Hand-over after the visit to a drives supplier. They sell to builders of conveyors, feeders and packaging machines, and want one stocked 48 V brushless DC drive motor with its controller built in. It must suit all those machines and go in as a straight swap. First call-off is 1,000 a year.

**Duty**
- 0.9 N m at 3,000 rpm continuously, both ways, drawing 335 W at most.
- 1.8 N m for up to 3 s at a start.
- Full torque from standstill right after power-up, without homing. Shaft angle reported to within a degree.
- All axes are level, so nothing has to be held when power is off.
- 200 N radial and 80 N axial at the coupling, with 20,000 h bearing life.
- IP54, 40 °C still air, no outside cooling. It bolts to a metal machine frame.

**Given interfaces**
- Flange with the hole circle and pilot of IEC 60072 FF100: four 6.6 mm holes on a 100 mm circle and an 80 mm pilot, with M6 cap screws put in from behind.
- The machine carries half of a 42 mm three-jaw coupling, with a rubber spider whose arms are 5 mm thick. We supply the other half.
- Power comes by an M12 L-coded cable and signals by an eight-way M12 A-coded one: CAN, enable, ready and two stop channels. Each machine has a 4.7 ohm ballast resistor for braking, wired into the power cable.

**Limits**
- Body within 95 mm square and 225 mm behind the flange face. Coupling half within 35 mm ahead of it. Connectors within 75 mm of the shaft axis.
- 4.5 kg, because one person fits it overhead.
- Their workshop rebuilds returned units, so both bearings must be replaceable.

Factory cost should stay under 300 euros.

On our side there is machining, winding, sheet metal and assembly in house. Regular suppliers cover castings, forgings, extrusions, pressings, mouldings, sintered and printed parts, springs, rubber, finishing and populated boards.

The designer's answer:

**A body between four screws**

The output is 0.9 N m × 314 rad/s = 283 W. The draw limit of 335 W therefore leaves 52 W for all losses, and those have to leave without a fan.

The flange sets the body's diameter. M6 cap screws have 10 mm heads on a 100 mm circle, so their inner edges lie 45 mm from the axis. A 90 mm body would touch them. I take 84 mm, which leaves 3 mm, and an 86 mm square flange.

A smaller motor with a 3:1 gear would run at 9,000 rpm for 0.3 N m. It adds backlash and a second wearing assembly over 20,000 h, so I drive directly. An outer rotor with its gap at 66 mm would need only about 70 × (20.75/33)² = 28 mm of iron. But its winding sits in the middle, and its heat can leave only through the central support. With an inner rotor the wound iron touches the casing, and I have the length for it.

**Torque without a fan**

The stack is 70 mm long with a 42 mm bore, nine slots and six poles. The rotor is 41 mm over its sleeve, a gap of 0.5 mm. Magnets 2.5 mm thick work across 0.9 mm to the iron, and I count on 0.8 T. Each phase has three coils of 17 turns in series, so 102 conductors: 102 × 0.8 × 0.070 × 0.02075 = 0.119 V s/rad, or 12.4 V per 1,000 rpm. In delta, with sinusoidal current, that gives 0.119 × 0.866 = 0.103 N m/A. Rated torque takes 8.7 A and peak torque 17.5 A. At 3,000 rpm the winding needs 37 V plus 1 to 3 V for its resistance, which the 48 V covers.

A 35 mm stack would need twice the current. Its resistance falls by less than half, because the end turns stay, so the copper loss would more than double. I keep the 70 mm.

The 7.5 mm teeth carry about 0.8 × 14.7/7.5 = 1.6 T. The magnets stand in three rows, each turned 6.67 degrees from the next, a third of the 20 degree cogging period.

At 1,000 motors the stack takes 140,000 sheets a year, which justifies a progressive die. The strip is M400-50A with bonding varnish. The aluminium tube is shrunk over the stack, 0.07 to 0.2 mm tight, as the heat path. At the tight end its hoop stress is at most 0.2/79 × 69,000 = 175 MPa, against a yield of about 270 MPa for 6061-T6.

The end insulators are moulded in PA6-GF30, with thin cheeks that hold the coils. The magnet cage has eighteen staggered windows and would need a complicated mould, so it is printed in nylon powder. A 0.3 mm stainless sleeve encloses the magnets, and brass rings at both ends give metal to drill for balance.

**Shaft and bearings**

The coupling load acts at the middle of the jaws, 23.75 mm ahead of the flange. That is 33.25 mm from the front bearing's centre, and the bearings stand 132 mm apart. The front one takes 200 × 165.25/132 = 250 N. Two wave washers preload the rear bearing with about 50 N, so the front bearing sees up to 130 N axially. Its equivalent load is about 0.4 kN. A 6202 rated at 7.7 kN then lasts (7.7/0.4)³ = 7,100 million turns, or 39,000 h.

The front bearing is located both ways by shoulders and circlips. The rear 6001 floats, because the aluminium casing grows about 0.09 mm more than the shaft over 60 K.

The C45 shaft is 12 mm at the hub. Bending at the step behind it is 200 N × 20.25 mm = 4.05 N m, or 24 MPa, and the keyseat sees about 28 MPa. Tripled for its sharp corners that is 84 MPa, against a bending fatigue limit of about 250 MPa for C45.

**Everything clocked to the teeth**

The motor must pull from standstill, so the controller must know the poles at power-up. One flat on the shaft sets both the magnet cage and a six-pole ring magnet. Three Hall latches read that ring. Dowels clock both shields to the stack, and the latches stand 10 degrees beside the teeth, the 30 electrical degrees that a delta winding needs. Latches alone are too coarse for angle reports. A small magnet on the shaft's end therefore faces an angle chip, whose offset the controller takes from the first latch edge.

Two M4 through-bolts close the motor, with 9 mm of thread in the front shield. They pass through the yoke, so each has an insulating sleeve and washer; otherwise they would form a shorted turn. Four bolts would take more yoke.

**Electronics behind the rear bearing**

A box on one side has at most 95 − 43 − 42 = 10 mm before it breaks the 95 mm limit, and the power plug alone stands 16 mm over its board. The boards therefore go behind the motor, in a housing 51 mm long. Its 47 mm flat takes both ports.

The power board lies next to the rear shield. Its transistors sit over a gap pad on a raised land. At 3 W/mK, 2.3 mm over 428 mm² is 1.8 K/W. The control board stands 15 mm behind it on spacers.

In braking, a switch connects the machine's ballast resistor from 54 V: 54²/4.7 = 620 W, against 1.8 × 314 = 565 W from the shaft. One stop channel takes away the gate supply and the other shuts the drive signals, so neither relies on software.

Three 1.5 mm² phase leads, five Hall wires and two thermistor wires pass one oval grommet with their plugs on. All the boards' sockets face the rear. The housing slides on open, every plug goes in by hand and in view, and the lid closes it. The housing has no screw holes of its own and would fit at any angle, so the rear dowel runs on into a key slot that allows only the right position.

**Machined casing**

The casing holds about 0.9 kg of 6061. In steel the drive would pass 5 kg. Die casting needs a tool for each shape, to be paid back over 1,000 a year, and the bearing seats and spigots would still be machined, so I expect it to save nothing toward the 300 euros. So the shields, tube and lid are turned and the housing is milled from bar. The spigots are 79 H7/f7 and each joint has an O-ring squeezed from 1.5 to 1.1 mm.

**Assembly and rebuild**

The stack is wound, soldered to its connection ring, varnished and shrunk into the tube. The front bearing is seated in its shield and the rotor pressed into it. The stator is then lowered over it in a guided press, because the magnets pull sideways with an estimated 200 N. The rear shield, power board, housing, control board, lid and hub follow.

For a rebuild, the front collar has two puller holes, and 3.5 mm stays free ahead of the rear bearing for a puller. The workshop needs the same guided press.

**Against the brief**

- Torque and speed: met by calculation at 0.9 and 1.8 N m, with 40 of the 48 V. The gap field is to be tested.
- Three seconds at peak: about 40 W in 0.19 kg of copper is under 2 K. Met for the winding; the transistors are to be tested.
- Draw: 283 W plus an estimated 34 W of losses is 317 W. To be tested.
- Heat at 40 °C: 34 W over 0.06 m² at 10 W/m²K is 57 K before the flange carries any. To be tested at the rated point, with the boards as the likely limit; how hot their parts run must be worked out first. The casing could thus reach 97 °C and burn a hand, so a yellow hot-surface sign with 30 mm sides is glued to the tube, ahead of the nameplate, and the manual, still to be written, must tell machine builders to guard the motor where people can reach it. The buyer has yet to agree to that.
- Shaft loads and bearing life: met for fatigue, 39,000 h at the front bearing against 20,000 h. How long the sealed grease lasts in a hot motor is to be worked out from the bearing maker's data and tested; if it falls short, the bearings need a high-temperature grease.
- Start without homing: met at 0.9 N m by the latches. Until the first edge they place the poles only to 30 electrical degrees either way, so 1.8 N m can take 17.5/cos 30° = 20 A, which is to be tested. Angle within a degree: to be tested.
- Flange, coupling and both connectors: met, with 6.6 mm holes on 100 mm, an 80 mm pilot, 5 mm between the 42 mm coupling's jaws for each arm, and M12 ports coded L and A.
- Braking and both stop channels: met in the circuit, by 620 W against 565 W less some 40 W in the winding, and by two separate cut-offs. Fault behaviour is to be tested.
- Size: met, with 86 mm square (limit 95), 202 mm behind the flange (225), 28 mm ahead (35) and connectors to 66.5 mm (75).
- Mass: met, estimated at 3.75 kg against 4.5 kg.
- IP54: to be tested. The shaft has only a 0.25 mm gap round its collar and a sealed bearing behind it, which avoids a rubbing seal. If dust or water gets past, the collar must have one.
- Bearing replacement: possible as drawn, but only with the press; I still have to ask whether the workshop can have one.
- Cost: not costed, so the 300 euros stay open. The machined casing, the printed cage and the stamped sheets are meant to serve it; our hours and the suppliers' prices must be added up before release.

There is no brake, so the shaft coasts when power goes. Level axes allow that.

design.py (build123d, millimetres) builds the pieces and their assembly, and ends with product, the parts list, where each made piece names the folder of its shop programs. Its other words: bodies: what moves as one, the first standing still; joins: how the copies of a body hold; joints: a tree, each at 0 in the pose drawn; cables: drawn only; order: each copy with the way it comes from, and how far; show: about six seconds of the product at work; stands: false if it is held, hung or bolted down; mounted: what a wall, door or bench holds; in_place: wound, tied or threaded where it sits; carries: the load of its use; yearly: how many are made in a year; spec: the ratings, loads, sizes and flows of such a product; drives: what moves each axis; tolerances: datums, sizes and fits that matter, by piece. Part 1 of 2:

FILE: design.py
"""48 V brushless drive motor, frame 84, with its electronics in the rear housing and a jaw hub on its shaft.

Stations are measured along the motor's axis (z) from the flange face toward the rear; y points to the ports.
Bearings about that axis are in degrees from x, as seen from the rear.
"""

import math

from build123d import *


# ---------------------------------------------------------------- body
BODY_D = 84
FLANGE, FLANGE_R, FLANGE_T = 86, 7, 5
PILOT_D, PILOT_H = 80, 2  # IEC 60072 FF100 pilot
FLANGE_PCD, FLANGE_HOLE = 100, 6.6  # IEC 60072 FF100 hole circle
RELIEF_D, RELIEF_DEPTH = 13, 0.3  # round each hole; it stops short of the edge, so that the corner bears
FRONT_L, TUBE_L, REAR_L, HOUSING_L = 25, 105, 21, 51
TUBE_AT = FRONT_L
REAR_AT = TUBE_AT + TUBE_L
HOUSING_AT = REAR_AT + REAR_L
END_AT = HOUSING_AT + HOUSING_L
AXIS_HEIGHT = FLANGE / 2
EDGE, LEAD = 0.3, 0.5  # broken edges and lead-in chamfers

# Spigot joints, 79 H7/f7, each with an O-ring
REGISTER_D, SPIGOT_D, SPIGOT_L = 79, 78.95, 5
SEAL_ROOT_D, SEAL_FROM, SEAL_W, SEAL_CORD = 76.8, 1.2, 2.1, 1.5
SEAL_RAMP = (LEAD, LEAD / math.tan(math.radians(30)))  # radial and axial size of the ramp that the O-ring passes
CUP_D = 75  # inside both shields

# Two M4 through-bolts on one diagonal; their threads come out in the pilot's face
TIE_R, TIE_BEARING = 35, 45
TIE_L, TIE_THREAD_L, TIE_THREAD_END, TIE_HOLE = 150, 14, 16, 4.8
TIE_WASHER, TIE_SLEEVE = (8, 4.3, 1), (4.4, 4, 135)  # they insulate each bolt, so that it makes no shorted turn round the yoke
M3_CLEAR, M4_CLEAR = 3.4, 4.5

# Two dowels, one tooth away from a bolt, clock both shields to the stack; the rear one runs on into the housing's key slot
DOWEL_D, DOWEL_PLAY, DOWEL_TURN = 4, 0.2, -40
DOWEL_SEAT = DOWEL_D - 0.02  # 4 P7 in both shields, for the m6 dowels, which only their press fit retains
DOWEL_BEARING = TIE_BEARING + DOWEL_TURN
FRONT_DOWEL_L, FRONT_DOWEL_AT, REAR_DOWEL_L, REAR_DOWEL_AT = 30, 11, 70, 99

# Front bearing 6202, located both ways
FRONT_BEARING = (15, 35, 11)
FRONT_BEARING_AT, FRONT_BOSS_END, GAP_BORE = 4, 19, 24
BORE_GROOVE_D, BORE_GROOVE_W, BORE_CLIP_T = 37, 1.6, 1.5  # DIN 472 groove
SHAFT_GROOVE_D, SHAFT_GROOVE_W, SHAFT_CLIP_T = 14.3, 1.1, 1  # DIN 471 groove
KIDNEY_R, KIDNEY_W, KIDNEYS = 29.5, 14, [(70, 200), (250, 345)]  # pockets between the two tie ribs, from bearing to bearing

# Rear bearing 6001, floating against two wave washers
REAR_BEARING = (12, 28, 8)
REAR_BEARING_AT, REAR_SEAT_D, WAVE_GAP = 137.5, 28.01, 1.5
WAVE_D, WAVE_BORE, WAVE_T, WAVES = 27, 21, 0.3, 3
REAR_BOSS_D, REAR_BOSS_AT, REAR_FLOOR_AT, REAR_HOLE = 35, 137, 148, 14
REAR_SEAT_END = REAR_BEARING_AT + REAR_BEARING[2] + WAVE_GAP
REAR_FACE_AT = HOUSING_AT + SPIGOT_L
WINDOW_Y, WINDOW_PITCH = -29.5, 17  # the motor's leads pass this slot with their plugs on
GROMMET_BORE, GROMMET_HOLE, GROMMET_W, GROMMET_RECESS, GROMMET_WALL, GROMMET_LIP = 7, 9, 12, 13, 2, 1.5

# ---------------------------------------------------------------- rear housing and ports
HOUSING_D, FLAT_W = 86, 47
ROOM_D, ROOM_TOP, ROOM_CORNER = 76, 36, 8
MOUTH_L = 11  # takes the spigot and the bolts' heads
LEDGE_D, LEDGE_L, KEY_SLOT_R = 70, 5, 35.5  # turned any other way, the ledge stops on the dowel before it reaches the power board
LID_PILOT_H, LID_PLAY = 1.5, 0.2  # the lid lies flush in the rear face, clocked by the flat of its pilot
COVER_SCREW_R, COVER_SCREW_TILT, COVER_SCREW_L, COUNTERSINK_D = 32, 25, 55, 9.2
COVER_SCREWS = [COVER_SCREW_TILT, 180 - COVER_SCREW_TILT, 180 + COVER_SCREW_TILT, -COVER_SCREW_TILT]
PORT_AT, SIGNAL_X, POWER_X = 174, 13, -7.5
SIGNAL_THREAD, POWER_THREAD, INLET_THREAD = (12, 1), (20, 1.5), (16, 1.5)
PORT_WALL = HOUSING_D / 2 - ROOM_TOP
SPOT_D, SPOT_DEPTH = 25, 0.5  # seat of the adapter's O-ring
ADAPTER_D, ADAPTER_H, INLET_H, SIGNAL_H = 22, 7, 17, 10
ADAPTER_FOOT_D, ADAPTER_SEAL_H = 23.5, 1.5  # the foot squeezes its O-ring from 2 to this height
# Mating faces: the power port is an M12 L-coded plug (IEC 61076-2-111), the signal port an M12 A-coded socket (IEC 61076-2-101)
M12, M12_SHROUD, M12_INSERT, M12_DEPTH, M12_KEY, M12_CIRCLE = (12, 1), 8.3, 8.2, 8.5, 1.5, 5.5

LABEL_W, LABEL_L, LABEL_T, LABEL_AT = 55, 45, 0.2, 61
WARNING_SIDE, WARNING_AT = 30, 30  # hot-surface sign, ahead of the nameplate: the casing can reach 97 C

# ---------------------------------------------------------------- stator
SLOTS, SHEETS, SHEET_T = 9, 140, 0.5
STACK_AT, STACK_L = 35, SHEETS * SHEET_T
STACK_END = STACK_AT + STACK_L
STACK_D, STATOR_BORE = 79.1, 42
STACK_BAND = 0.1  # the sheets are STACK_D or up to this much more: 0.07 to 0.2 tight in the tube's H7 bore, and still tight in a hot motor
STOP_D, STOP_L = 78, 4  # land in the tube that the stack stops on
TOOTH_W, SHOE, SLOT_FLOOR, SLOT_MOUTH, SLOT_CORNER = 7.5, 22, 30.2, 2.8, 0.5
SLOT_PITCH = 360 / SLOTS
PEG_R, PEG_D, PEG_HOLE, PEG_L, PEG_BEARINGS = 34.5, 2.3, 2.5, 2, (120, -120)
LINER_T, LINER_R, LINER_LIP = 0.25, 0.3, 2.4
INSULATOR_D, INSULATOR_BORE, WALL, CHEEK_H, CHEEK_W, DRAFT = 75, 42.4, 1.2, 12.5, 11, 0.5
CAP_R = TOOTH_W / 2 + LINER_T
INNER_CHEEK, OUTER_CHEEK = (21.2, 22.2), (30.1, 31.3)
WIRE_D, WIRE_PITCH, FIRST_TURN = 1, 1.08, 22.8  # the pitch is the wire over its enamel
LAYERS = [(0, 6), (6, 1), (2, 5)]  # first and last place of each, from the shoe outward: 17 turns, and a lane of 3.4 for the 2.2 mm needle
LAYER_RISE, TAIL = 1.6, 15  # how far each layer's bends stand over the last one's, and the wire's ends over the stack
TERMINAL_D, TERMINAL_BORE, TERMINAL_AT = 64, 43, STACK_END + CHEEK_H  # the connection ring lies on the rear insulator's cheeks
TAIL_HOLE, LEAD_HOLE, LEAD_Y, LEAD_PITCH = 1.3, 1.9, -26.2, 4
NTC = (1.6, 3, 12)

# ---------------------------------------------------------------- rotor
POLES, ROWS, MAGNET_L, MAGNET_ARC, MAGNET_T, GLUE = 6, 3, 23, 48, 2.5, 0.05
STAGGER = 360 / math.lcm(SLOTS, POLES) / ROWS
MAGNETS_AT = STACK_AT + (STACK_L - ROWS * MAGNET_L) / 2
CAGE_D, CAGE_END, CAGE_PLAY = 40, 1.5, 0.2
CORE_D, CORE_BORE, CORE_L, CORE_AT = 35.1, 18, ROWS * MAGNET_L + CAGE_END, MAGNETS_AT - CAGE_END
RING_D, RING_T = 40.3, 4
SLEEVE_D, SLEEVE_T = 41, 0.3
ROTOR_AT, ROTOR_L = CORE_AT - RING_T, CORE_L + CAGE_END + 2 * RING_T
# One flat on the shaft clocks both the magnet cage and the Hall magnet, each with a north pole over it
TIMING_FLAT, TIMING_FLAT_AT = 6.5, CORE_AT + CORE_L - LEAD
HALL_MAGNET = (38, 15, 6)
HALL_MAGNET_AT = 128  # leaves 3.5 before the rear bearing for a puller
COLLAR_D = 23.5
PULLER_D, PULLER_CORE, PULLER_THREAD, PULLER_DEPTH = 2, 1.6, 3.5, 5  # two M2 holes, by which the collar is drawn off
HOLDER_D, HOLDER_BORE, HOLDER_AT, HOLDER_L, HOLDER_DEPTH, VENT_D = 11, 8, 146, 15, 10, 3
DISC_MAGNET, DISC_POCKET = (6, 2.5), 6.1

# ---------------------------------------------------------------- shaft end and jaw hub
SHAFT_FROM, SHAFT_TO, HUB_AT = -19, 155, -3.5
HUB_D, HUB_L, HUB_BORE, JAWS, JAW_H, JAW_BORE, JAW_SETBACK = 42, 16, 12, 3, 8.5, 22, 2.5
KEY_W, KEY_L, KEY_AT, KEYSEAT_DEPTH, KEYWAY_TO = 4, 12, -11, 2.5, 7.8  # DIN 6885 A 4 x 4 x 12
KEY_FOOT = HUB_BORE / 2 - KEYSEAT_DEPTH
SET_SCREW = (6, 12)  # it bears on the key
CENTRE_DEPTH = 2.5  # 60 degree centre holes
SHAFT_BEARING = 117  # where key and set screw point
FRONT_JOURNAL, REAR_JOURNAL = FRONT_BEARING[0] + 0.01, REAR_BEARING[0] + 0.01  # k5, which is 0.01 tight in the rings
CORE_SEAT = CORE_BORE + 0.04  # ground h5 on this size, so that the brass rings' H7 bores stay tight in a hot motor
# Diameter, and the station where it ends
SHAFT_STEPS = [
    (11.98, HUB_AT),  # hub seat, 12 f7
    (14.96, FRONT_BEARING_AT - SHAFT_GROOVE_W),  # collar seat
    (SHAFT_GROOVE_D, FRONT_BEARING_AT),
    (FRONT_JOURNAL, FRONT_BEARING_AT + FRONT_BEARING[2]),
    (20, ROTOR_AT),
    (CORE_SEAT, ROTOR_AT + ROTOR_L),
    (17, HALL_MAGNET_AT),
    (14.94, REAR_BEARING_AT),  # ring magnet seat
    (REAR_JOURNAL, HOLDER_AT),
    (7.96, SHAFT_TO),  # holder seat
]

# ---------------------------------------------------------------- boards
BOARD_T, BOARD_HOLE = 1.6, 3.2
CARRIER_H, CARRIER_D, CARRIER_BORE, CARRIER_WALL, CARRIER_SLEEVE_H, CARRIER_BOSS_D = 10, 46, 35.5, 1.5, 12, 6.5
HALL_SCREW_R, HALL_SCREW_L, HALL_SPACER = 25, 25, (6, 3.2, 8)
HALL_D, HALL_BORE, HALL_FROM, HALL_TO, HALL_CORNER = 60, 38.8, -15, 235, 1.5
HALL_BOARD_AT = REAR_FLOOR_AT - CARRIER_H
HALL_SHIFT = 30 / (POLES / 2)  # a delta winding commutates with its latches 30 electrical degrees beside the teeth
HALL_PAD_R, HALL_PADS = 25, [228 - 7 * k for k in range(5)]  # radius and bearings of the five wires
DISC_BORE, DISC_FLAT, DISC_T = 40, -24, 0.5
DISC_AT = HALL_BOARD_AT - BOARD_T - HALL_SPACER[2]
POWER_D, CONTROL_D, CONTROL_TOP, SCREW_NOTCH, BOARD_CORNER = 68, 72, 29, 6, 1.5
MOTOR_NOTCH, POWER_NOTCH_Y, CONTROL_NOTCH_Y = 24, -26, -18  # for the motor's leads, and in the control board for the phase plug too
SUPPLY_NOTCH, SUPPLY_NOTCH_Y = 14, 13.3
UPPER_POST, LOWER_POST, SHORT_POST, LONG_POST, POST_AF, POST_STUD = (19, 18), (26, -7), 8, 15, 5.5, 6
POWER_AT = REAR_FACE_AT + SHORT_POST
CONTROL_AT = POWER_AT + BOARD_T + LONG_POST
POWER_FACE, CONTROL_FACE = POWER_AT + BOARD_T, CONTROL_AT + BOARD_T
# The pad lies on a raised land of the rear shield, under the transistors; all soldered pins stand beside it, 5 and more from the shield's face
PAD_L, PAD_W, PAD_T, PAD_Y, PAD_GAP, PAD_LAP = 46, 11, 3, -12.5, 2.3, 0.5
LAND_L, LAND_W, LAND_AT = PAD_L - 2 * PAD_LAP, PAD_W - 2 * PAD_LAP, POWER_AT - PAD_GAP
# Connectors: the middle of each, and its pins' pitch
SUPPLY_XY, PHASE_XY, MR_PITCH, MR_HOLE = (POWER_X, 17), (0, -21.5), 3.5, 1.9
SIGNAL_XY, STOP_XY, SENSOR_XY, NTC_XY, PH_PITCH, ZH_PITCH = (6, 24.5), (16, 24.5), (-16, -23.5), (16, -25), 2, 1.5
STACK_XY, STACK_PINS = (-13, 10), 12
SIGNAL_WAYS, STOP_WAYS, SENSOR_WAYS, NTC_WAYS = 5, 3, 5, 2
PH_H, PH_PLUG_H, ZH_H, ZH_PLUG_H, MR_H, MR_PLUG_H, STACK_SOCKET_H = 6, 8, 4.5, 6, 10.5, 16, 4.5

UP = (Align.CENTER, Align.CENTER, Align.MIN)
DOWN = (Align.CENTER, Align.CENTER, Align.MAX)


def polar(r, bearing):
    return r * math.cos(math.radians(bearing)), r * math.sin(math.radians(bearing))


def rotated(point, bearing):
    c, s = polar(1, bearing)
    return point[0] * c - point[1] * s, point[0] * s + point[1] * c


def row(k, ways, pitch):
    return (k - (ways - 1) / 2) * pitch


TIES = [polar(TIE_R, TIE_BEARING + half) for half in (0, 180)]
DOWEL = polar(TIE_R, DOWEL_BEARING)
TEETH = [TIE_BEARING + k * SLOT_PITCH for k in range(SLOTS)]
POSTS = [(i * x, y) for x, y in (UPPER_POST, LOWER_POST) for i in (1, -1)]
HALL_SCREWS = [(i * HALL_SCREW_R, 0) for i in (1, -1)]
COVER_HOLES = [polar(COVER_SCREW_R, bearing) for bearing in COVER_SCREWS]
LEAD_PADS = [(row(k, 3, LEAD_PITCH), LEAD_Y) for k in range(3)]
PULLER_HOLES = [(i * (COLLAR_D + FRONT_BEARING[0]) / 4, 0) for i in (1, -1)]
# Row, and bearing from the shaft's flat, of the magnets with their north pole outward; the south ones lie between them
NORTH_POLES = [(k, pole * 360 / POLES + row(k, ROWS, STAGGER)) for k in range(ROWS) for pole in range(0, POLES, 2)]
SOUTH_POLES = [(k, bearing + 360 / POLES) for k, bearing in NORTH_POLES]


def half_section(points):
    """The sketch that a turned piece is revolved from; points are (diameter, z)."""
    with BuildSketch(Plane.XZ) as section:
        with BuildLine():
            Polyline(*[(d / 2, z) for d, z in points], close=True)
        make_face()
    return section.sketch


def ring_section(outer, bore, length, edge=EDGE):
    """Half section of a plain ring with its four edges broken."""
    return half_section([(bore, edge), (bore + 2 * edge, 0), (outer - 2 * edge, 0), (outer, edge), (outer, length - edge),
                         (outer - 2 * edge, length), (bore + 2 * edge, length), (bore, length - edge)])


def sector(bore, outer, start, end):
    """Sketch of part of a ring."""
    with BuildSketch() as sketch:
        with BuildLine():
            inside, outside = (CenterArc((0, 0), d / 2, start, end - start) for d in (bore, outer))
            Line(inside @ 0, outside @ 0)
            Line(inside @ 1, outside @ 1)
        make_face()
    return sketch.sketch


def flatted(d, flat):
    """Sketch of a circle with a flat on its +x side."""
    with BuildSketch() as sketch:
        Circle(d / 2)
        split(bisect_by=Plane.YZ.offset(flat), keep=Keep.BOTTOM)
    return sketch.sketch


def spigot(shoulder, way):
    """Outline of a spigot from the body's edge to its tip, with the O-ring's groove."""
    steps = [(BODY_D, -EDGE), (BODY_D - 2 * EDGE, 0), (SPIGOT_D, 0), (SPIGOT_D, SEAL_FROM), (SEAL_ROOT_D, SEAL_FROM), (SEAL_ROOT_D, SEAL_FROM + SEAL_W),
             (SPIGOT_D, SEAL_FROM + SEAL_W), (SPIGOT_D, SPIGOT_L - LEAD), (SPIGOT_D - 2 * LEAD, SPIGOT_L)]
    return [(d, shoulder + way * z) for d, z in steps]


# ================================================================ shields, tube, housing
def make_front_shield():
    seat_d, groove_at, tip = FRONT_BEARING[1], FRONT_BEARING_AT + FRONT_BEARING[2], FRONT_L + SPIGOT_L
    with BuildPart() as shield:
        with BuildSketch():
            RectangleRounded(FLANGE, FLANGE, FLANGE_R)
            Circle(CUP_D / 2, mode=Mode.SUBTRACT)
        extrude(amount=FLANGE_T)
        revolve(half_section([
            (GAP_BORE, EDGE - PILOT_H), (GAP_BORE + 2 * EDGE, -PILOT_H), (PILOT_D - 2 * LEAD, -PILOT_H), (PILOT_D, LEAD - PILOT_H), (PILOT_D, 0), (BODY_D, 0),
            *spigot(FRONT_L, 1), (CUP_D, tip), (CUP_D, FRONT_BOSS_END), (seat_d + 2 * LEAD, FRONT_BOSS_END), (seat_d, FRONT_BOSS_END - LEAD),
            (seat_d, groove_at + BORE_GROOVE_W), (BORE_GROOVE_D, groove_at + BORE_GROOVE_W), (BORE_GROOVE_D, groove_at), (seat_d, groove_at),
            (seat_d, FRONT_BEARING_AT), (GAP_BORE, FRONT_BEARING_AT)]), Axis.Z)
        with BuildSketch(Plane.XY.offset(FLANGE_T)):
            for first, last in KIDNEYS:
                SlotArc(Edge.make_circle(KIDNEY_R, start_angle=first, end_angle=last), KIDNEY_W)
        extrude(amount=FRONT_BOSS_END - FLANGE_T, mode=Mode.SUBTRACT)
        with PolarLocations(FLANGE_PCD / 2, 4, 45):
            Hole(FLANGE_HOLE / 2)
            Cylinder(RELIEF_D / 2, RELIEF_DEPTH, align=UP, mode=Mode.SUBTRACT)
        with Locations(Plane.XY.offset(FRONT_BOSS_END)):
            with Locations(*TIES):
                Cylinder(2, FRONT_BOSS_END + PILOT_H, align=DOWN, mode=Mode.SUBTRACT)  # M4
                Cylinder(TIE_HOLE / 2, FRONT_BOSS_END - TIE_THREAD_END, align=DOWN, mode=Mode.SUBTRACT)
            with Locations(DOWEL):
                CounterBoreHole(DOWEL_D / 2 - 0.1, DOWEL_SEAT / 2, FRONT_BOSS_END - FRONT_DOWEL_AT, FRONT_BOSS_END - FRONT_DOWEL_AT + 1)
    return shield.part


def make_tube():
    stop_at, (ramp, ramp_l) = STACK_AT - TUBE_AT, SEAL_RAMP
    with BuildPart() as tube:
        revolve(half_section([
            (REGISTER_D + 2 * ramp, 0), (BODY_D - 2 * EDGE, 0), (BODY_D, EDGE), (BODY_D, TUBE_L - EDGE), (BODY_D - 2 * EDGE, TUBE_L), (REGISTER_D + 2 * ramp, TUBE_L),
            (REGISTER_D, TUBE_L - ramp_l), (REGISTER_D, stop_at), (STOP_D, stop_at), (STOP_D, stop_at - STOP_L), (REGISTER_D, stop_at - STOP_L), (REGISTER_D, ramp_l)]), Axis.Z)
    return tube.part


def make_rear_shield():
    boss, floor, seat_end, face = (z - REAR_AT for z in (REAR_BOSS_AT, REAR_FLOOR_AT, REAR_SEAT_END, REAR_FACE_AT))
    with BuildPart() as shield:
        revolve(half_section([
            *spigot(0, -1)[::-1], *spigot(REAR_L, 1), (REAR_HOLE, face), (REAR_HOLE, seat_end), (REAR_SEAT_D, seat_end), (REAR_SEAT_D, boss + LEAD),
            (REAR_SEAT_D + 2 * LEAD, boss), (REAR_BOSS_D, boss), (REAR_BOSS_D, floor), (CUP_D, floor), (CUP_D, -SPIGOT_L)]), Axis.Z)
        with BuildSketch(Plane.XY.offset(face)), Locations((0, PAD_Y)):
            SlotOverall(LAND_L, LAND_W)
        extrude(amount=LAND_AT - REAR_FACE_AT)
        for width, depth in ((GROMMET_HOLE, face - floor), (GROMMET_RECESS, face - floor - GROMMET_WALL)):
            with BuildSketch(Plane.XY.offset(face)), Locations((0, WINDOW_Y)):
                SlotCenterToCenter(WINDOW_PITCH, width)
            extrude(amount=-depth, mode=Mode.SUBTRACT)
        with Locations(Plane.XY.offset(face)):
            with Locations(*TIES):
                Hole(TIE_HOLE / 2)
            with Locations(DOWEL):
                Hole(DOWEL_SEAT / 2)
            with Locations(*COVER_HOLES):
                Hole(2)  # M4
            with Locations(*POSTS, *HALL_SCREWS):
                Hole(1.5)  # M3
    return shield.part


def facet_foot():
    """Where a facet runs out on the round of the housing."""
    return polar(HOUSING_D / 2, 90 - 2 * math.degrees(math.atan2(FLAT_W, HOUSING_D)))


def make_rear_housing():
    (x, y), r, ledge, (ramp, ramp_l) = facet_foot(), HOUSING_D / 2, MOUTH_L + LEDGE_L, SEAL_RAMP
    with BuildPart() as housing:
        with BuildSketch():
            with BuildLine():
                Polyline((x, y), (FLAT_W / 2, r), (-FLAT_W / 2, r), (-x, y))
                ThreePointArc((-x, y), (0, -r), (x, y))
            make_face()
        extrude(amount=HOUSING_L)
        chamfer(housing.edges().group_by(Axis.Z)[-1], LEAD)
        with BuildSketch(Plane.XY.offset(ledge)) as room:
            Circle(ROOM_D / 2)
            split(bisect_by=Plane.XZ.offset(-ROOM_TOP))
            fillet(room.vertices().group_by(Axis.Y)[-1], ROOM_CORNER)
        extrude(amount=HOUSING_L - ledge, mode=Mode.SUBTRACT)
        for end, way, depth in ((0, 1, MOUTH_L), (HOUSING_L, -1, SPIGOT_L)):  # registers for the rear shield and the lid
            revolve(half_section([(d, end + way * z) for d, z in ((0, 0), (REGISTER_D + 2 * ramp, 0), (REGISTER_D, ramp_l), (REGISTER_D, depth), (0, depth))]), Axis.Z, mode=Mode.SUBTRACT)
        with BuildSketch(Plane.XY.offset(MOUTH_L)):
            Circle(LEDGE_D / 2)
            with Locations(polar(KEY_SLOT_R / 2, DOWEL_BEARING)):
                SlotCenterToCenter(KEY_SLOT_R, DOWEL_D + DOWEL_PLAY, rotation=DOWEL_BEARING)
        extrude(amount=LEDGE_L, mode=Mode.SUBTRACT)
        with Locations(Plane((0, r, PORT_AT - HOUSING_AT), x_dir=(1, 0, 0), z_dir=(0, 1, 0))):
            with Locations((SIGNAL_X, 0)):
                Hole(SIGNAL_THREAD[0] / 2, 2 * PORT_WALL)
            with Locations((POWER_X, 0)):
                CounterBoreHole(POWER_THREAD[0] / 2, SPOT_D / 2, SPOT_DEPTH, 2 * PORT_WALL)
    return housing.part


def lid_outline():
    """From the outer face, past the O-ring's groove, to the end of the pilot."""
    pilot = ROOM_D - 2 * LEAD
    return [(SPIGOT_D - 2 * EDGE, 0), (SPIGOT_D, -EDGE), *spigot(0, -1)[3:], (pilot, -SPIGOT_L), (pilot, -SPIGOT_L - LID_PILOT_H)]


def make_lid():
    with BuildPart() as lid:
        revolve(half_section([(0, 0), *lid_outline(), (0, -SPIGOT_L - LID_PILOT_H)]), Axis.Z)
        with Locations((0, ROOM_TOP - LID_PLAY, -SPIGOT_L)):
            Box(ROOM_D, ROOM_D, LID_PILOT_H, align=(Align.CENTER, Align.MIN, Align.MAX), mode=Mode.SUBTRACT)
        with Locations(*COVER_HOLES):
            CounterSinkHole(M4_CLEAR / 2, COUNTERSINK_D / 2, SPIGOT_L + LID_PILOT_H, 90)
    return lid.part


def make_nameplate():
    half = math.degrees(LABEL_W / BODY_D)
    with BuildPart() as label:
        extrude(sector(BODY_D, BODY_D + 2 * LABEL_T, 90 - half, 90 + half), LABEL_L, (0, 0, 1))
    return label.part


# ================================================================ stator
def slot_corners(inset=0):
    """One half of the slot that lies along x: the root of the tooth's shoe, and the corner at the slot's floor."""
    half, side = SLOT_PITCH / 2, TOOTH_W / 2 + inset
    along = (SLOT_FLOOR - inset - side * math.sin(math.radians(half))) / math.cos(math.radians(half))
    return [rotated((u, -side), half) for u in (SHOE + inset, along)]


def slot_outline(inset=0):
    """The slot with its mouth, which ends inside the bore."""
    (x, y), floor = slot_corners(inset)
    mouth = SLOT_MOUTH / 2
    lip = x + (y - mouth) * math.tan(math.radians(SLOT_PITCH / 2))
    side = [(STATOR_BORE / 2 - 1, mouth), (lip, mouth), (x, y), floor]
    return side + [(x, -y) for x, y in side[::-1]]


def make_lamination():
    """Electrical steel M400-50A, insulated on both faces by its bonding varnish."""
    with BuildPart() as sheet:
        with BuildSketch():
            Circle(STACK_D / 2)
            Circle(STATOR_BORE / 2, mode=Mode.SUBTRACT)
            with BuildSketch(mode=Mode.PRIVATE) as slot:
                Polygon(*slot_outline()[::-1], align=None)
                fillet([v for v in slot.vertices() if abs(v.Y) > SLOT_MOUTH], SLOT_CORNER)
            with PolarLocations(0, SLOTS, SLOT_PITCH / 2):
                add(slot.sketch, mode=Mode.SUBTRACT)
            with PolarLocations(TIE_R, 2):
                Circle(TIE_HOLE / 2, mode=Mode.SUBTRACT)
            with Locations(polar(TIE_R, DOWEL_TURN)):
                Circle((DOWEL_D + DOWEL_PLAY) / 2, mode=Mode.SUBTRACT)
            with Locations(*[polar(PEG_R, bearing) for bearing in PEG_BEARINGS]):
                Circle(PEG_HOLE / 2, mode=Mode.SUBTRACT)
        extrude(amount=SHEET_T)
    return sheet.part


def liner_line(inset):
    """The liner's face that lies so far from the iron, from one lip to the other."""
    root, floor = slot_corners(inset)
    side = [rotated((SHOE + inset, -TOOTH_W / 2 - LINER_LIP), SLOT_PITCH / 2), root, floor]
    return side + [(x, -y) for x, y in side[::-1]]


def make_slot_liner():
    with BuildPart() as liner:
        with BuildSketch():
            with BuildLine():
                outside, inside = liner_line(0), liner_line(LINER_T)
                FilletPolyline(*outside, radius=LINER_R + LINER_T)
                FilletPolyline(*inside, radius=LINER_R)
                Line(outside[0], inside[0])
                Line(outside[-1], inside[-1])
            make_face()
        extrude(amount=STACK_L, dir=(0, 0, 1))
    return liner.part


def cap_hollow():
    """The hollow under one cap of the end insulator, which keeps its wall even."""
    r, (start, end) = CAP_R - WALL, (INNER_CHEEK[1] + 0.2, OUTER_CHEEK[0])
    with BuildPart() as hollow:
        with BuildSketch(Plane.YZ.offset(start)):
            with BuildLine():
                Polyline((-r, WALL), (-r, 0), (r, 0), (r, WALL))
                ThreePointArc((r, WALL), (0, WALL + r), (-r, WALL))
            make_face()
        extrude(amount=end - start, dir=(1, 0, 0))
        with BuildSketch(), Locations(((start + end) / 2, 0)):
            Rectangle(end - start, 2 * r + 0.2 * WALL)
        extrude(amount=CAP_R + WALL, taper=2 * DRAFT, mode=Mode.INTERSECT)
    return hollow.part


def make_end_insulator():
    with BuildPart() as tooth:
        with BuildSketch(Plane.YZ.offset(sum(INNER_CHEEK) / 2)), Locations((0, WALL)):
            Circle(CAP_R)
            split(bisect_by=Plane.XZ.offset(-WALL), keep=Keep.BOTTOM)
        extrude(amount=OUTER_CHEEK[0] + WALL / 4 - sum(INNER_CHEEK) / 2)
        for (start, end), width in ((INNER_CHEEK, CHEEK_W), (OUTER_CHEEK, 2 * CAP_R - 0.2)):
            with BuildSketch(Plane.XY.offset(WALL)), Locations(((start + end) / 2, 0)):
                Rectangle(end - start, width)
            extrude(amount=CHEEK_H - WALL, taper=DRAFT)
    with BuildPart() as insulator:
        with BuildSketch():
            Circle(INSULATOR_D / 2)
            RegularPolygon(INSULATOR_BORE / 2, SLOTS, major_radius=False, rotation=SLOT_PITCH / 2, mode=Mode.SUBTRACT)
            with PolarLocations(0, SLOTS, SLOT_PITCH / 2):
                Polygon(*slot_outline(LINER_T)[::-1], align=None, mode=Mode.SUBTRACT)
            for bearing in (0, 180, DOWEL_TURN, -DOWEL_TURN):
                with Locations(polar(TIE_R + TIE_HOLE / 2, bearing)):
                    SlotCenterToCenter(TIE_HOLE, TIE_HOLE, rotation=bearing, mode=Mode.SUBTRACT)
        extrude(amount=WALL)
        with PolarLocations(0, SLOTS):
            add(tooth.part)
            add(cap_hollow(), mode=Mode.SUBTRACT)
        with Locations(*[polar(PEG_R, bearing) for bearing in PEG_BEARINGS]):
            Cone(PEG_D / 2 - 0.1, PEG_D / 2, PEG_L, align=DOWN)
    return insulator.part


def coil_runs():
    """The coil's straight runs through the two slots, in winding order: (x, y, z where it begins, z where it ends)."""
    turns = [(layer, place) for layer, (first, last) in enumerate(LAYERS) for place in sorted(range(min(first, last), max(first, last) + 1), reverse=first > last)]
    rear = [STACK_L + z for z in (TAIL, *[WALL + LAYER_RISE * (one[0] + other[0]) / 2 for one, other in zip(turns, turns[1:])], TAIL)]
    runs = []
    for k, (layer, place) in enumerate(turns):
        x, y, front = FIRST_TURN + place * WIRE_PITCH, CAP_R + (layer + 0.5) * WIRE_PITCH, -WALL - LAYER_RISE * layer
        runs += [(x, y, rear[k], front), (x, -y, front, rear[k + 1])]
    return runs


COIL_STARTS, COIL_ENDS = ([rotated(coil_runs()[end], tooth) for tooth in TEETH] for end in (0, -1))


def make_coil():
    """Seventeen turns of enamelled copper wire, class 180, needle-wound in three layers round the tooth that lies along x."""
    runs = coil_runs()
    with BuildPart() as coil:
        with BuildLine() as wire:
            for k, (x, y, start, end) in enumerate(runs):
                run = Line((x, y, start), (x, y, end))
                if k + 1 < len(runs):
                    TangentArc(run @ 1, runs[k + 1][:3], tangent=run % 1)
        with BuildSketch(Plane(runs[0][:3])):
            Circle(WIRE_D / 2)
        sweep(path=wire.wire())
    return coil.part


def make_connection_ring():
    """Its four copper layers link the coils in delta; the eighteen coil ends and the three leads are soldered through it."""
    with BuildPart() as ring:
        with BuildSketch():
            Circle(TERMINAL_D / 2)
            Circle(TERMINAL_BORE / 2, mode=Mode.SUBTRACT)
            with Locations(*COIL_STARTS, *COIL_ENDS):
                Circle(TAIL_HOLE / 2, mode=Mode.SUBTRACT)
            with Locations(*LEAD_PADS):
                Circle(LEAD_HOLE / 2, mode=Mode.SUBTRACT)
        extrude(amount=BOARD_T)
    return ring.part


# ================================================================ rotor
def shaft_outline():
    """(diameter, z) from the front end to the rear. Seats that something is pushed on from their end have a lead-in."""
    points, start = [], SHAFT_FROM
    sizes = [0, *[d for d, _ in SHAFT_STEPS], 0]
    for k, (d, end) in enumerate(SHAFT_STEPS):
        front = (LEAD if k == 0 else EDGE) * (k in (0, 1))
        rear = (LEAD if sizes[k + 2] == 0 else EDGE) * (k >= 5)
        points += [(d - 2 * front, start), (d, start + front)] if front else [(d, start)]
        points += [(d, end - rear), (d - 2 * rear, end)] if rear else [(d, end)]
        start = end
    return points


def make_shaft():
    with BuildPart() as shaft:
        centre_d = 2 * CENTRE_DEPTH * math.tan(math.radians(30))
        revolve(half_section([(0, SHAFT_FROM + CENTRE_DEPTH), (centre_d, SHAFT_FROM), *shaft_outline(), (centre_d, SHAFT_TO), (0, SHAFT_TO - CENTRE_DEPTH)]), Axis.Z)
        with BuildSketch(Plane.YZ.offset(KEY_FOOT)), Locations((0, KEY_AT)):
            SlotOverall(KEY_L, KEY_W, rotation=90)
        extrude(amount=KEY_W, mode=Mode.SUBTRACT)
        with Locations((TIMING_FLAT, 0, TIMING_FLAT_AT)):
            Box(CORE_BORE, CORE_BORE, SHAFT_TO - TIMING_FLAT_AT, align=(Align.MIN, Align.CENTER, Align.MIN), mode=Mode.SUBTRACT)
    return shaft.part


def make_rotor_core():
    with BuildPart() as core:
        revolve(ring_section(CORE_D, CORE_BORE, CORE_L, LEAD), Axis.Z)
    return core.part


def make_magnet_cage():
    """A cup over the core. Its windows set the magnets' pitch and stagger, and its floor sits on the shaft's flat."""
    half = MAGNET_ARC / 2 + math.degrees(2 * CAGE_PLAY / CORE_D)
    with BuildPart() as cage:
        with BuildSketch():
            Circle(CAGE_D / 2)
            add(flatted(CORE_BORE + 2 * CAGE_PLAY, TIMING_FLAT + CAGE_PLAY / 2), mode=Mode.SUBTRACT)
        extrude(amount=CORE_L + CAGE_END)
        Cylinder(CORE_D / 2 + CAGE_PLAY, CORE_L, align=UP, mode=Mode.SUBTRACT)
        for k, bearing in NORTH_POLES + SOUTH_POLES:
            window = Pos(0, 0, CAGE_END + k * MAGNET_L - CAGE_PLAY) * sector(CORE_D, SLEEVE_D, bearing - half, bearing + half)
            extrude(window, MAGNET_L + 2 * CAGE_PLAY, (0, 0, 1), mode=Mode.SUBTRACT)
    return cage.part


def make_balance_ring():
    with BuildPart() as ring:
        revolve(ring_section(RING_D, CORE_BORE, RING_T), Axis.Z)
    return ring.part


def make_rotor_sleeve():
    with BuildPart() as sleeve:
        Cylinder(SLEEVE_D / 2, ROTOR_L - 2 * LEAD, align=UP)
        Hole(SLEEVE_D / 2 - SLEEVE_T)
    return sleeve.part


def make_collar():
    with BuildPart() as collar:
        revolve(ring_section(COLLAR_D, FRONT_BEARING[0], FRONT_BEARING_AT - SHAFT_CLIP_T - HUB_AT), Axis.Z)
        with Locations(*PULLER_HOLES):
            Cylinder(PULLER_D / 2, PULLER_THREAD, align=UP, mode=Mode.SUBTRACT)  # M2
            Cylinder(PULLER_CORE / 2, PULLER_DEPTH, align=UP, mode=Mode.SUBTRACT)
    return collar.part


def make_magnet_holder():
    pocket = HOLDER_L - DISC_MAGNET[1]
    with BuildPart() as holder:
        revolve(half_section([
            (HOLDER_BORE, EDGE), (HOLDER_BORE + 2 * EDGE, 0), (HOLDER_D - 2 * EDGE, 0), (HOLDER_D, EDGE), (HOLDER_D, HOLDER_L - EDGE), (HOLDER_D - 2 * EDGE, HOLDER_L),
            (DISC_POCKET + 2 * EDGE, HOLDER_L), (DISC_POCKET, HOLDER_L - EDGE), (DISC_POCKET, pocket), (VENT_D, pocket), (VENT_D, HOLDER_DEPTH), (HOLDER_BORE, HOLDER_DEPTH)]), Axis.Z)
    return holder.part


def gap_outline():
    """The gap between two jaws, about x: each flank stands back from a radial line."""
    angle = 90 / JAWS
    side = [(-JAW_SETBACK / math.sin(math.radians(angle)), 0), rotated((HUB_D, JAW_SETBACK), angle)]
    return [side[0], (side[1][0], -side[1][1]), side[1]]


def make_jaw_hub():
    with BuildPart() as hub:
        revolve(half_section([
            (HUB_BORE, LEAD), (HUB_BORE + 2 * LEAD, 0), (HUB_D - 4 * LEAD, 0), (HUB_D, 2 * LEAD), (HUB_D, HUB_L + JAW_H - EDGE), (HUB_D - 2 * EDGE, HUB_L + JAW_H),
            (JAW_BORE, HUB_L + JAW_H), (JAW_BORE, HUB_L), (HUB_BORE + 2 * EDGE, HUB_L), (HUB_BORE, HUB_L - EDGE)]), Axis.Z)
        with BuildSketch(Plane.XY.offset(HUB_L)), PolarLocations(0, JAWS):
            Polygon(*gap_outline(), align=None)
        extrude(amount=JAW_H, mode=Mode.SUBTRACT)
        Box(KEYWAY_TO, KEY_W, HUB_L, align=(Align.MIN, Align.CENTER, Align.MIN), mode=Mode.SUBTRACT)
        with Locations(Plane((HUB_D / 2, 0, HUB_AT - KEY_AT), z_dir=(1, 0, 0))):
            Hole(SET_SCREW[0] / 2, HUB_D / 2 - KEY_W)  # M6
    return hub.part


# ================================================================ sensors and boards
def make_hall_carrier():
    lean = 2 * CARRIER_SLEEVE_H * math.tan(math.radians(2 * DRAFT))
    outer = CARRIER_BORE - lean + 2 * CARRIER_WALL
    with BuildPart() as carrier:
        with BuildSketch():
            Circle(CARRIER_D / 2)
            SlotCenterToCenter(2 * HALL_SCREW_R, CARRIER_BOSS_D + 2)
            Circle(outer / 2 - LEAD, mode=Mode.SUBTRACT)
        extrude(amount=CARRIER_WALL)
        revolve(half_section([(CARRIER_BORE, 0), (outer + lean, 0), (outer, CARRIER_SLEEVE_H), (CARRIER_BORE - lean, CARRIER_SLEEVE_H)]), Axis.Z)
        with Locations(*HALL_SCREWS):
            Cone(CARRIER_BOSS_D / 2 + lean / 2, CARRIER_BOSS_D / 2, CARRIER_H, align=UP)
            Cone(M3_CLEAR / 2 + lean / 2, M3_CLEAR / 2, CARRIER_H, align=UP, mode=Mode.SUBTRACT)
        plate = carrier.faces().filter_by(Plane.XY).group_by(Axis.Z)[1][0]
        fillet([edge for root in plate.inner_wires() for edge in root.edges()], CARRIER_WALL / 3)
    return carrier.part


def make_insulating_disc():
    with BuildPart() as disc:
        with BuildSketch():
            Circle(HALL_D / 2)
            split(bisect_by=Plane.XZ.offset(-DISC_FLAT), keep=Keep.BOTTOM)
            Circle(DISC_BORE / 2, mode=Mode.SUBTRACT)
            with Locations(*HALL_SCREWS):
                Circle(BOARD_HOLE / 2, mode=Mode.SUBTRACT)
        extrude(amount=DISC_T)
    return disc.part


def make_hall_board():
    with BuildPart() as board:
        with BuildSketch() as outline:
            add(sector(HALL_BORE, HALL_D, 180 - HALL_TO, 180 - HALL_FROM))
            fillet([v for v in outline.vertices() if v.Y < 0], HALL_CORNER)
            with Locations(*HALL_SCREWS):
                Circle(BOARD_HOLE / 2, mode=Mode.SUBTRACT)
        extrude(amount=BOARD_T, dir=(0, 0, 1))
    return board.part


def drive_outline(d, notch_y):
    """Both drive boards clear the four housing screws at the sides and the motor's leads at the bottom."""
    with BuildSketch() as outline:
        Circle(d / 2)
        for bearing in COVER_SCREWS:
            with Locations(polar(COVER_SCREW_R + SCREW_NOTCH / 2, bearing)):
                SlotCenterToCenter(SCREW_NOTCH, SCREW_NOTCH, rotation=bearing, mode=Mode.SUBTRACT)
        with Locations((0, notch_y)):
            RectangleRounded(MOTOR_NOTCH, d, BOARD_CORNER, align=(Align.CENTER, Align.MAX), mode=Mode.SUBTRACT)
        with Locations(*POSTS):
            Circle(BOARD_HOLE / 2, mode=Mode.SUBTRACT)
    return outline.sketch


def make_control_board():
    with BuildPart() as board:
        with BuildSketch():
            add(drive_outline(CONTROL_D, CONTROL_NOTCH_Y))
            split(bisect_by=Plane.XZ.offset(-CONTROL_TOP))
            with Locations((SUPPLY_XY[0], SUPPLY_NOTCH_Y)):
                RectangleRounded(SUPPLY_NOTCH, CONTROL_D, BOARD_CORNER, align=(Align.CENTER, Align.MIN), mode=Mode.SUBTRACT)
        extrude(amount=BOARD_T)
    return board.part


def make_power_board():
    with BuildPart() as board:
        with BuildSketch():
            add(drive_outline(POWER_D, POWER_NOTCH_Y))
            with Locations(DOWEL):
                Circle(SCREW_NOTCH / 2, mode=Mode.SUBTRACT)
            with Locations(SUPPLY_XY, PHASE_XY), GridLocations(MR_PITCH, 0, 3, 1):
                Circle(MR_HOLE / 2, mode=Mode.SUBTRACT)
        extrude(amount=BOARD_T)
    return board.part


def make_thermal_pad():
    with BuildPart() as pad:
        with BuildSketch():
            SlotOverall(PAD_L, PAD_W)
        extrude(amount=PAD_T)
    return pad.part


# ================================================================ bought parts
def make_bearing_ring(size, inner):
    bore, outer, width = size
    race, ball = bore + 0.32 * (outer - bore), 0.28 * (outer - bore)
    with BuildPart() as ring:
        revolve(ring_section(race, bore, width) if inner else ring_section(outer, outer + bore - race, width), Axis.Z)
        with Locations((0, 0, width / 2)):
            if inner:
                Torus((bore + outer) / 4, ball / 2, mode=Mode.SUBTRACT)
            else:
                Torus((bore + outer) / 4 + 0.03, ball / 2)  # the row of balls
        if not inner:
            for z in (2 * EDGE, width - 4 * EDGE):  # the two seals
                revolve(half_section([(race + 0.1, z), (outer - 1, z), (outer - 1, z + 2 * EDGE), (race + 0.1, z + 2 * EDGE)]), Axis.Z)
    return ring.part


def make_circlip(groove_d, back, lug, thickness, way):
    """way is 1 for a shaft clip, whose back lies outside its groove, and -1 for a bore clip."""
    lug_r = groove_d / 2 + way * (lug / 2 + 0.3)
    gap = math.degrees((lug / 2 + 0.6 + (way < 0) * 2.5) / lug_r)
    with BuildPart() as clip:
        with BuildSketch():
            add(sector(*sorted((groove_d, groove_d + 2 * way * back)), gap, 360 - gap))
            with Locations(polar(lug_r, gap), polar(lug_r, -gap)):
                Circle(lug / 2)
                Circle(lug / 4, mode=Mode.SUBTRACT)
        extrude(amount=thickness, dir=(0, 0, 1))
    return clip.part


def make_wave_washer():
    """As fitted; its free height is 2. The two washers nest, and press with 50 N together."""
    steps, rise = 8 * WAVES, (WAVE_GAP - 2 * WAVE_T + 0.1) / 2
    with BuildPart() as washer:
        for half in (0, steps // 2):
            for k in range(half, half + steps // 2 + 1):
                x, y = polar(1, 360 * k / steps)
                with BuildSketch(Plane((0, 0, rise * (1 - math.cos(2 * math.pi * WAVES * k / steps))), x_dir=(x, y, 0), z_dir=(y, -x, 0))):
                    with Locations((WAVE_BORE / 2, 0)):
                        Rectangle((WAVE_D - WAVE_BORE) / 2, WAVE_T, align=Align.MIN)
            loft(ruled=True)
    return washer.part


def make_screw(d, length, head_d, head_h, socket, head):
    tip = [(0, -length), (0.78 * d, -length), (d, 0.12 * d - length)]
    top = {"button": [(d, 0), (head_d, 0), (head_d, 0.2 * head_h), (0.8 * head_d, 0.7 * head_h), (0.5 * head_d, head_h), (0, head_h)],
           "cap": [(d, 0), (head_d, 0), (head_d, 0.9 * head_h), (0.9 * head_d, head_h), (0, head_h)],
           "countersunk": [(d, (d - head_d) / 2), (head_d, 0), (0, 0)], "set": [(d, 0), (0, 0)]}[head]
    with BuildPart() as screw:
        revolve(half_section(tip + top), Axis.Z)
        with BuildSketch(Plane.XY.offset(head_h)):
            RegularPolygon(socket / 2, 6, major_radius=False)
        extrude(amount=-0.65 * socket, mode=Mode.SUBTRACT)
    return screw.part


def make_dowel(length):
    with BuildPart() as dowel:
        Cylinder(DOWEL_D / 2, length, align=UP)
        chamfer(dowel.edges().filter_by(GeomType.CIRCLE), DOWEL_D / 10)
    return dowel.part


def make_post(length):
    with BuildPart() as post:
        with BuildSketch():
            RegularPolygon(POST_AF / 2, 6, major_radius=False)
        extrude(amount=length)
        Cylinder(1.5, POST_STUD, align=DOWN)
        with Locations((0, 0, length)):
            Hole(1.5, POST_STUD)
    return post.part


def make_ring(outer, bore, length):
    with BuildPart() as ring:
        Cylinder(outer / 2, length, align=UP)
        if bore:
            Hole(bore / 2)
    return ring.part


def make_o_ring(mean_d, cord):
    with BuildPart() as ring:
        Torus(mean_d / 2, cord / 2)
    return ring.part


def make_grommet():
    with BuildPart() as grommet:
        for width, z, height in ((GROMMET_W, -GROMMET_LIP, GROMMET_LIP), (GROMMET_HOLE, 0, GROMMET_WALL), (GROMMET_W, GROMMET_WALL, GROMMET_LIP)):
            with BuildSketch(Plane.XY.offset(z)):
                SlotCenterToCenter(WINDOW_PITCH, width)
                SlotCenterToCenter(WINDOW_PITCH, GROMMET_BORE, mode=Mode.SUBTRACT)
            extrude(amount=height)
    return grommet.part


def make_hall_magnet():
    outer, bore, length = HALL_MAGNET
    with BuildPart() as magnet:
        with BuildSketch():
            Circle(outer / 2)
            add(flatted(bore, TIMING_FLAT + GLUE), mode=Mode.SUBTRACT)
        extrude(amount=length)
    return magnet.part


def make_magnet():
    bore = CORE_D + 2 * GLUE
    with BuildPart() as magnet:
        extrude(sector(bore, bore + 2 * MAGNET_T, -MAGNET_ARC / 2, MAGNET_ARC / 2), MAGNET_L, (0, 0, 1))
    return magnet.part


def make_warning_label():
    """A triangle, bent round the tube."""
    half = WARNING_SIDE / 2
    with BuildPart() as label:
        with BuildSketch(Plane.XZ):
            Polygon((-half, 0), (half, 0), (0, half * math.sqrt(3)), align=None)
        extrude(amount=-BODY_D)
        extrude(sector(BODY_D, BODY_D + 2 * LABEL_T, 45, 135), WARNING_SIDE, (0, 0, 1), mode=Mode.INTERSECT)
    return label.part


def make_key():
    with BuildPart() as key:
        with BuildSketch(Plane.YZ):
            SlotOverall(KEY_L, KEY_W, rotation=90)
        extrude(amount=KEY_W)
    return key.part


def make_thermistor():
    with BuildPart() as bead:
        Box(*NTC, align=(Align.MAX, Align.CENTER, Align.MAX))
        fillet(bead.edges().filter_by(Axis.Z), 0.5)
    return bead.part


def make_port_adapter():
    (male, _), (female, _), stub = POWER_THREAD, INLET_THREAD, PORT_WALL - SPOT_DEPTH
    with BuildPart() as adapter:
        revolve(half_section([
            (female, -stub), (male - 1, -stub), (male, LEAD - stub), (male, ADAPTER_SEAL_H), (ADAPTER_FOOT_D, ADAPTER_SEAL_H), (ADAPTER_FOOT_D, ADAPTER_SEAL_H + 1),
            (ADAPTER_D, ADAPTER_SEAL_H + 1), (ADAPTER_D, ADAPTER_H - 1), (ADAPTER_D - 2, ADAPTER_H), (female, ADAPTER_H)]), Axis.Z)
        with PolarLocations(ADAPTER_D / 2 - 0.5, 2), Locations((0, 0, ADAPTER_SEAL_H + 1)):
            Box(2, ADAPTER_D, ADAPTER_H, align=(Align.MIN, Align.CENTER, Align.MIN), mode=Mode.SUBTRACT)  # spanner flats
    return adapter.part


def make_port_shell(thread, stub, flats, hex_h, barrel, bore, mouth, height, seal):
    """Shell of an M12 panel connector; mouth is the bore that takes the cable's plug, seal the mean diameter of the O-ring in its seat."""
    corners = flats / math.cos(math.pi / 6)
    with BuildPart() as shell:
        with BuildSketch():
            RegularPolygon(flats / 2, 6, major_radius=False)
        extrude(amount=hex_h)
        revolve(half_section([(0, 0), (corners + 1, 0), (corners + 1, hex_h - 1.5), (flats - 0.4, hex_h), (0, hex_h)]), Axis.Z, mode=Mode.INTERSECT)
        revolve(half_section([(0, -stub), (thread - 1, -stub), (thread, LEAD - stub), (thread, 1), (barrel, 1), (barrel, height - LEAD), (barrel - 2 * LEAD, height), (0, height)]), Axis.Z)
        revolve(half_section([(0, -stub), (bore, -stub), (bore, height - M12_DEPTH), (mouth, height - M12_DEPTH), (mouth, height), (0, height)]), Axis.Z, mode=Mode.SUBTRACT)
        revolve(half_section([(thread, 0), (seal + 1.4, 0), (seal + 1.4, 0.8), (thread, 0.8)]), Axis.Z, mode=Mode.SUBTRACT)
    return shell.part


def make_power_insert(bore, stub):
    """Four pins, and beside them the L-shaped key."""
    face = INLET_H - M12_DEPTH
    with BuildPart() as insert:
        with Locations((0, 0, -stub)):
            Cylinder(bore / 2, stub + face, align=UP)
        with BuildSketch(Plane.XY.offset(face)), PolarLocations(M12_CIRCLE / 2, 4, 45):
            Circle(0.75)
        extrude(amount=M12_DEPTH - 2)
        with BuildSketch(Plane.XY.offset(face)), Locations((M12_KEY / 2, 0)):
            Rectangle(M12_SHROUD, M12_KEY / 2, align=(Align.MIN, Align.CENTER))
            Rectangle(M12_KEY / 2, M12_KEY, align=(Align.MAX, Align.MIN))
            with Locations((-M12_KEY / 2, 0)):
                Circle(M12_INSERT / 2, mode=Mode.INTERSECT)
        extrude(amount=M12_DEPTH - 1)
    return insert.part

def make_signal_insert(bore, stub):
    """Seven sockets round an eighth, with the keyway in the eighth place of their circle."""
    floor = SIGNAL_H - M12_DEPTH
    with BuildPart() as insert:
        with Locations((0, 0, -stub)):
            Cylinder(bore / 2, stub + floor, align=UP)
        with BuildSketch(Plane.XY.offset(floor)):
            Circle(M12_INSERT / 2)
            with Locations((M12_INSERT / 2, 0)):
                SlotCenterToCenter(M12_KEY / 2, M12_KEY, mode=Mode.SUBTRACT)
            with Locations((0, 0), *[polar(M12_CIRCLE / 2, 45 * k) for k in range(1, 8)]):
                Circle(0.4, mode=Mode.SUBTRACT)
        extrude(amount=M12_DEPTH - LEAD)
    return insert.part


def keyed(length, width):
    """Outline of a plug, with two corners cut so that it goes in one way only."""
    with BuildSketch() as outline:
        Rectangle(length, width)
        chamfer(outline.vertices().group_by(Axis.X)[-1], width / 4)
    return outline.sketch


def make_socket(length, width, height):
    with BuildPart() as socket:
        extrude(keyed(length, width), height)
        extrude(Pos(0, 0, 1.5) * keyed(length - 1.2, width - 1.2), height, mode=Mode.SUBTRACT)
    return socket.part


def make_plug(length, width, height, top):
    with BuildPart() as plug:
        extrude(Pos(0, 0, 1.5) * keyed(length - 1.2, width - 1.2), height - 1.5)
        extrude(Pos(0, 0, height) * keyed(length, width), top - height)
    return plug.part


def make_stack_half(header):
    """Board stacker, 2 x 12 on a 2 mm pitch: a tall pin header, and the low socket that it enters."""
    reach = LONG_POST - STACK_SOCKET_H
    with BuildPart() as half:
        if header:
            with Locations((0, 0, 0), (0, 0, reach - 2.5)):
                Box(2 * PH_PITCH, STACK_PINS * PH_PITCH, 2, align=UP)
            with GridLocations(PH_PITCH, PH_PITCH, 2, STACK_PINS):
                Box(0.5, 0.5, reach + 3.5, align=UP)
        else:
            Box(2 * PH_PITCH, STACK_PINS * PH_PITCH, STACK_SOCKET_H, align=UP)
            with Locations((0, 0, 0.5)), GridLocations(PH_PITCH, PH_PITCH, 2, STACK_PINS):
                Box(0.5, 0.5, STACK_SOCKET_H, align=UP, mode=Mode.SUBTRACT)
    return half.part


STOP_BODY, SENSOR_BODY, NTC_BODY = [((ways + 1) * PH_PITCH, 4.5, PH_H) for ways in (STOP_WAYS, SENSOR_WAYS, NTC_WAYS)]  # JST PH
SIGNAL_BODY = ((SIGNAL_WAYS + 1) * ZH_PITCH, 3.5, ZH_H)  # JST ZH; its plug and the stop plug each pass the signal port's hole
MR_BODY = (11.8, 5.4, MR_H)  # MR30, which passes the adapter's bore and the grommet
PORT_TOP = HOUSING_D / 2
INLET_AT = PORT_TOP - SPOT_DEPTH + ADAPTER_H
NTC_SLOT = 6
NTC_BEARING = TEETH[NTC_SLOT] + SLOT_PITCH / 2


def at(z, bearing=0, xy=(0, 0), flip=False):
    """A place on the motor, which lies on the floor with its shaft toward -y. Flipped, a piece's z points to the front."""
    return Plane((0, 0, AXIS_HEIGHT), x_dir=(-1, 0, 0), z_dir=(0, 1, 0)).location * Pos(*xy, z) * Rot(0, 0, bearing) * Rot(180 * flip, 0, 0)


def port(x, y, turn=0):
    """A place on the flat of the housing."""
    return at(PORT_AT, 0, (x, y)) * Rot(-90, 0, 0) * Rot(0, 0, turn)


if __name__ == "__main__":
    lamination, liner, insulator, coil, magnet = make_lamination(), make_slot_liner(), make_end_insulator(), make_coil(), make_magnet()
    balance_ring, wave_washer, hall_spacer = make_balance_ring(), make_wave_washer(), make_ring(*HALL_SPACER)
    body_seal = make_o_ring((SEAL_ROOT_D + REGISTER_D) / 2, SEAL_CORD)
    short_post, long_post = make_post(SHORT_POST), make_post(LONG_POST)
    tie_rod, tie_washer, tie_sleeve = make_screw(4, TIE_L, 7, 4, 3, "cap"), make_ring(*TIE_WASHER), make_ring(*TIE_SLEEVE)
    south_magnet, cover_screw = make_magnet(), make_screw(4, COVER_SCREW_L, 8.96, 0, 2.5, "countersunk")
    hall_screw, board_screw = make_screw(3, HALL_SCREW_L, 5.7, 1.65, 2, "button"), make_screw(3, 6, 5.7, 1.65, 2, "button")
    seal_mid = SEAL_FROM + SEAL_W / 2
    assembly = Compound(children=[
        at(0) * make_front_shield(),  # Front shield-1
        at(TUBE_AT) * make_tube(),  # Tube-1
        at(REAR_AT) * make_rear_shield(),  # Rear shield-1
        at(HOUSING_AT) * make_rear_housing(),  # Rear housing-1
        at(END_AT) * make_lid(),  # Lid-1
        at(LABEL_AT) * make_nameplate(),  # Nameplate-1
        at(WARNING_AT) * make_warning_label(),  # Warning label-1
        *[at(z) * body_seal for z in (TUBE_AT + seal_mid, REAR_AT - seal_mid, HOUSING_AT + seal_mid, END_AT - seal_mid)],  # Body seal
        *[at(REAR_FACE_AT + TIE_WASHER[2], 0, xy) * tie_rod for xy in TIES],  # Tie rod
        *[at(REAR_FACE_AT, 0, xy) * tie_washer for xy in TIES],  # Tie washer
        *[at(REAR_FACE_AT - TIE_SLEEVE[2], 0, xy) * tie_sleeve for xy in TIES],  # Tie sleeve
        at(FRONT_DOWEL_AT, 0, DOWEL) * make_dowel(FRONT_DOWEL_L),  # Front dowel-1
        at(REAR_DOWEL_AT, 0, DOWEL) * make_dowel(REAR_DOWEL_L),  # Rear dowel-1
        *[at(END_AT - 0.12, 0, xy) * cover_screw for xy in COVER_HOLES],  # Housing screw
        *[at(STACK_AT + k * SHEET_T, TIE_BEARING) * lamination for k in range(SHEETS)],  # Lamination
        *[at(STACK_AT, tooth + SLOT_PITCH / 2) * liner for tooth in TEETH],  # Slot liner
        at(STACK_AT, TIE_BEARING, flip=True) * insulator,  # End insulator-1
        at(STACK_END, TIE_BEARING) * insulator,  # End insulator-2
        *[at(STACK_AT, tooth) * coil for tooth in TEETH],  # Coil
        at(TERMINAL_AT) * make_connection_ring(),  # Connection ring-1
        at(STACK_END, NTC_BEARING, polar(SLOT_FLOOR - LINER_T, NTC_BEARING)) * make_thermistor(),  # Thermistor-1
        at(0, SHAFT_BEARING) * make_shaft(),  # Shaft-1
        at(CORE_AT) * make_rotor_core(),  # Rotor core-1
        *[at(z) * balance_ring for z in (ROTOR_AT, ROTOR_AT + ROTOR_L - RING_T)],  # Balance ring
        at(CORE_AT, SHAFT_BEARING) * make_magnet_cage(),  # Magnet cage-1
        *[at(MAGNETS_AT + k * MAGNET_L, SHAFT_BEARING + bearing) * magnet for k, bearing in NORTH_POLES],  # Magnet
        *[at(MAGNETS_AT + k * MAGNET_L, SHAFT_BEARING + bearing) * south_magnet for k, bearing in SOUTH_POLES],  # South magnet
        at(ROTOR_AT + LEAD) * make_rotor_sleeve(),  # Rotor sleeve-1
        at(HALL_MAGNET_AT, SHAFT_BEARING) * make_hall_magnet(),  # Hall magnet-1
        at(HOLDER_AT) * make_magnet_holder(),  # Magnet holder-1
        at(HOLDER_AT + HOLDER_L - DISC_MAGNET[1]) * make_ring(DISC_MAGNET[0], 0, DISC_MAGNET[1]),  # Encoder magnet-1
        at(FRONT_BEARING_AT) * make_bearing_ring(FRONT_BEARING, True),  # Front bearing inner-1
        at(FRONT_BEARING_AT) * make_bearing_ring(FRONT_BEARING, False),  # Front bearing outer-1
        at(REAR_BEARING_AT) * make_bearing_ring(REAR_BEARING, True),  # Rear bearing inner-1
        at(REAR_BEARING_AT) * make_bearing_ring(REAR_BEARING, False),  # Rear bearing outer-1
        at(FRONT_BEARING_AT + FRONT_BEARING[2], 90) * make_circlip(BORE_GROOVE_D, 3.4, 5, BORE_CLIP_T, -1),  # Bore circlip-1
        at(FRONT_BEARING_AT - SHAFT_CLIP_T) * make_circlip(SHAFT_GROOVE_D, 2.2, 3.4, SHAFT_CLIP_T, 1),  # Shaft circlip-1
        *[at(REAR_SEAT_END - WAVE_GAP - 0.05 + k * WAVE_T) * wave_washer for k in range(2)],  # Wave washer
        at(HUB_AT) * make_collar(),  # Collar-1
        at(KEY_AT, SHAFT_BEARING, polar(KEY_FOOT, SHAFT_BEARING)) * make_key(),  # Key-1
        at(HUB_AT, SHAFT_BEARING, flip=True) * make_jaw_hub(),  # Jaw hub-1
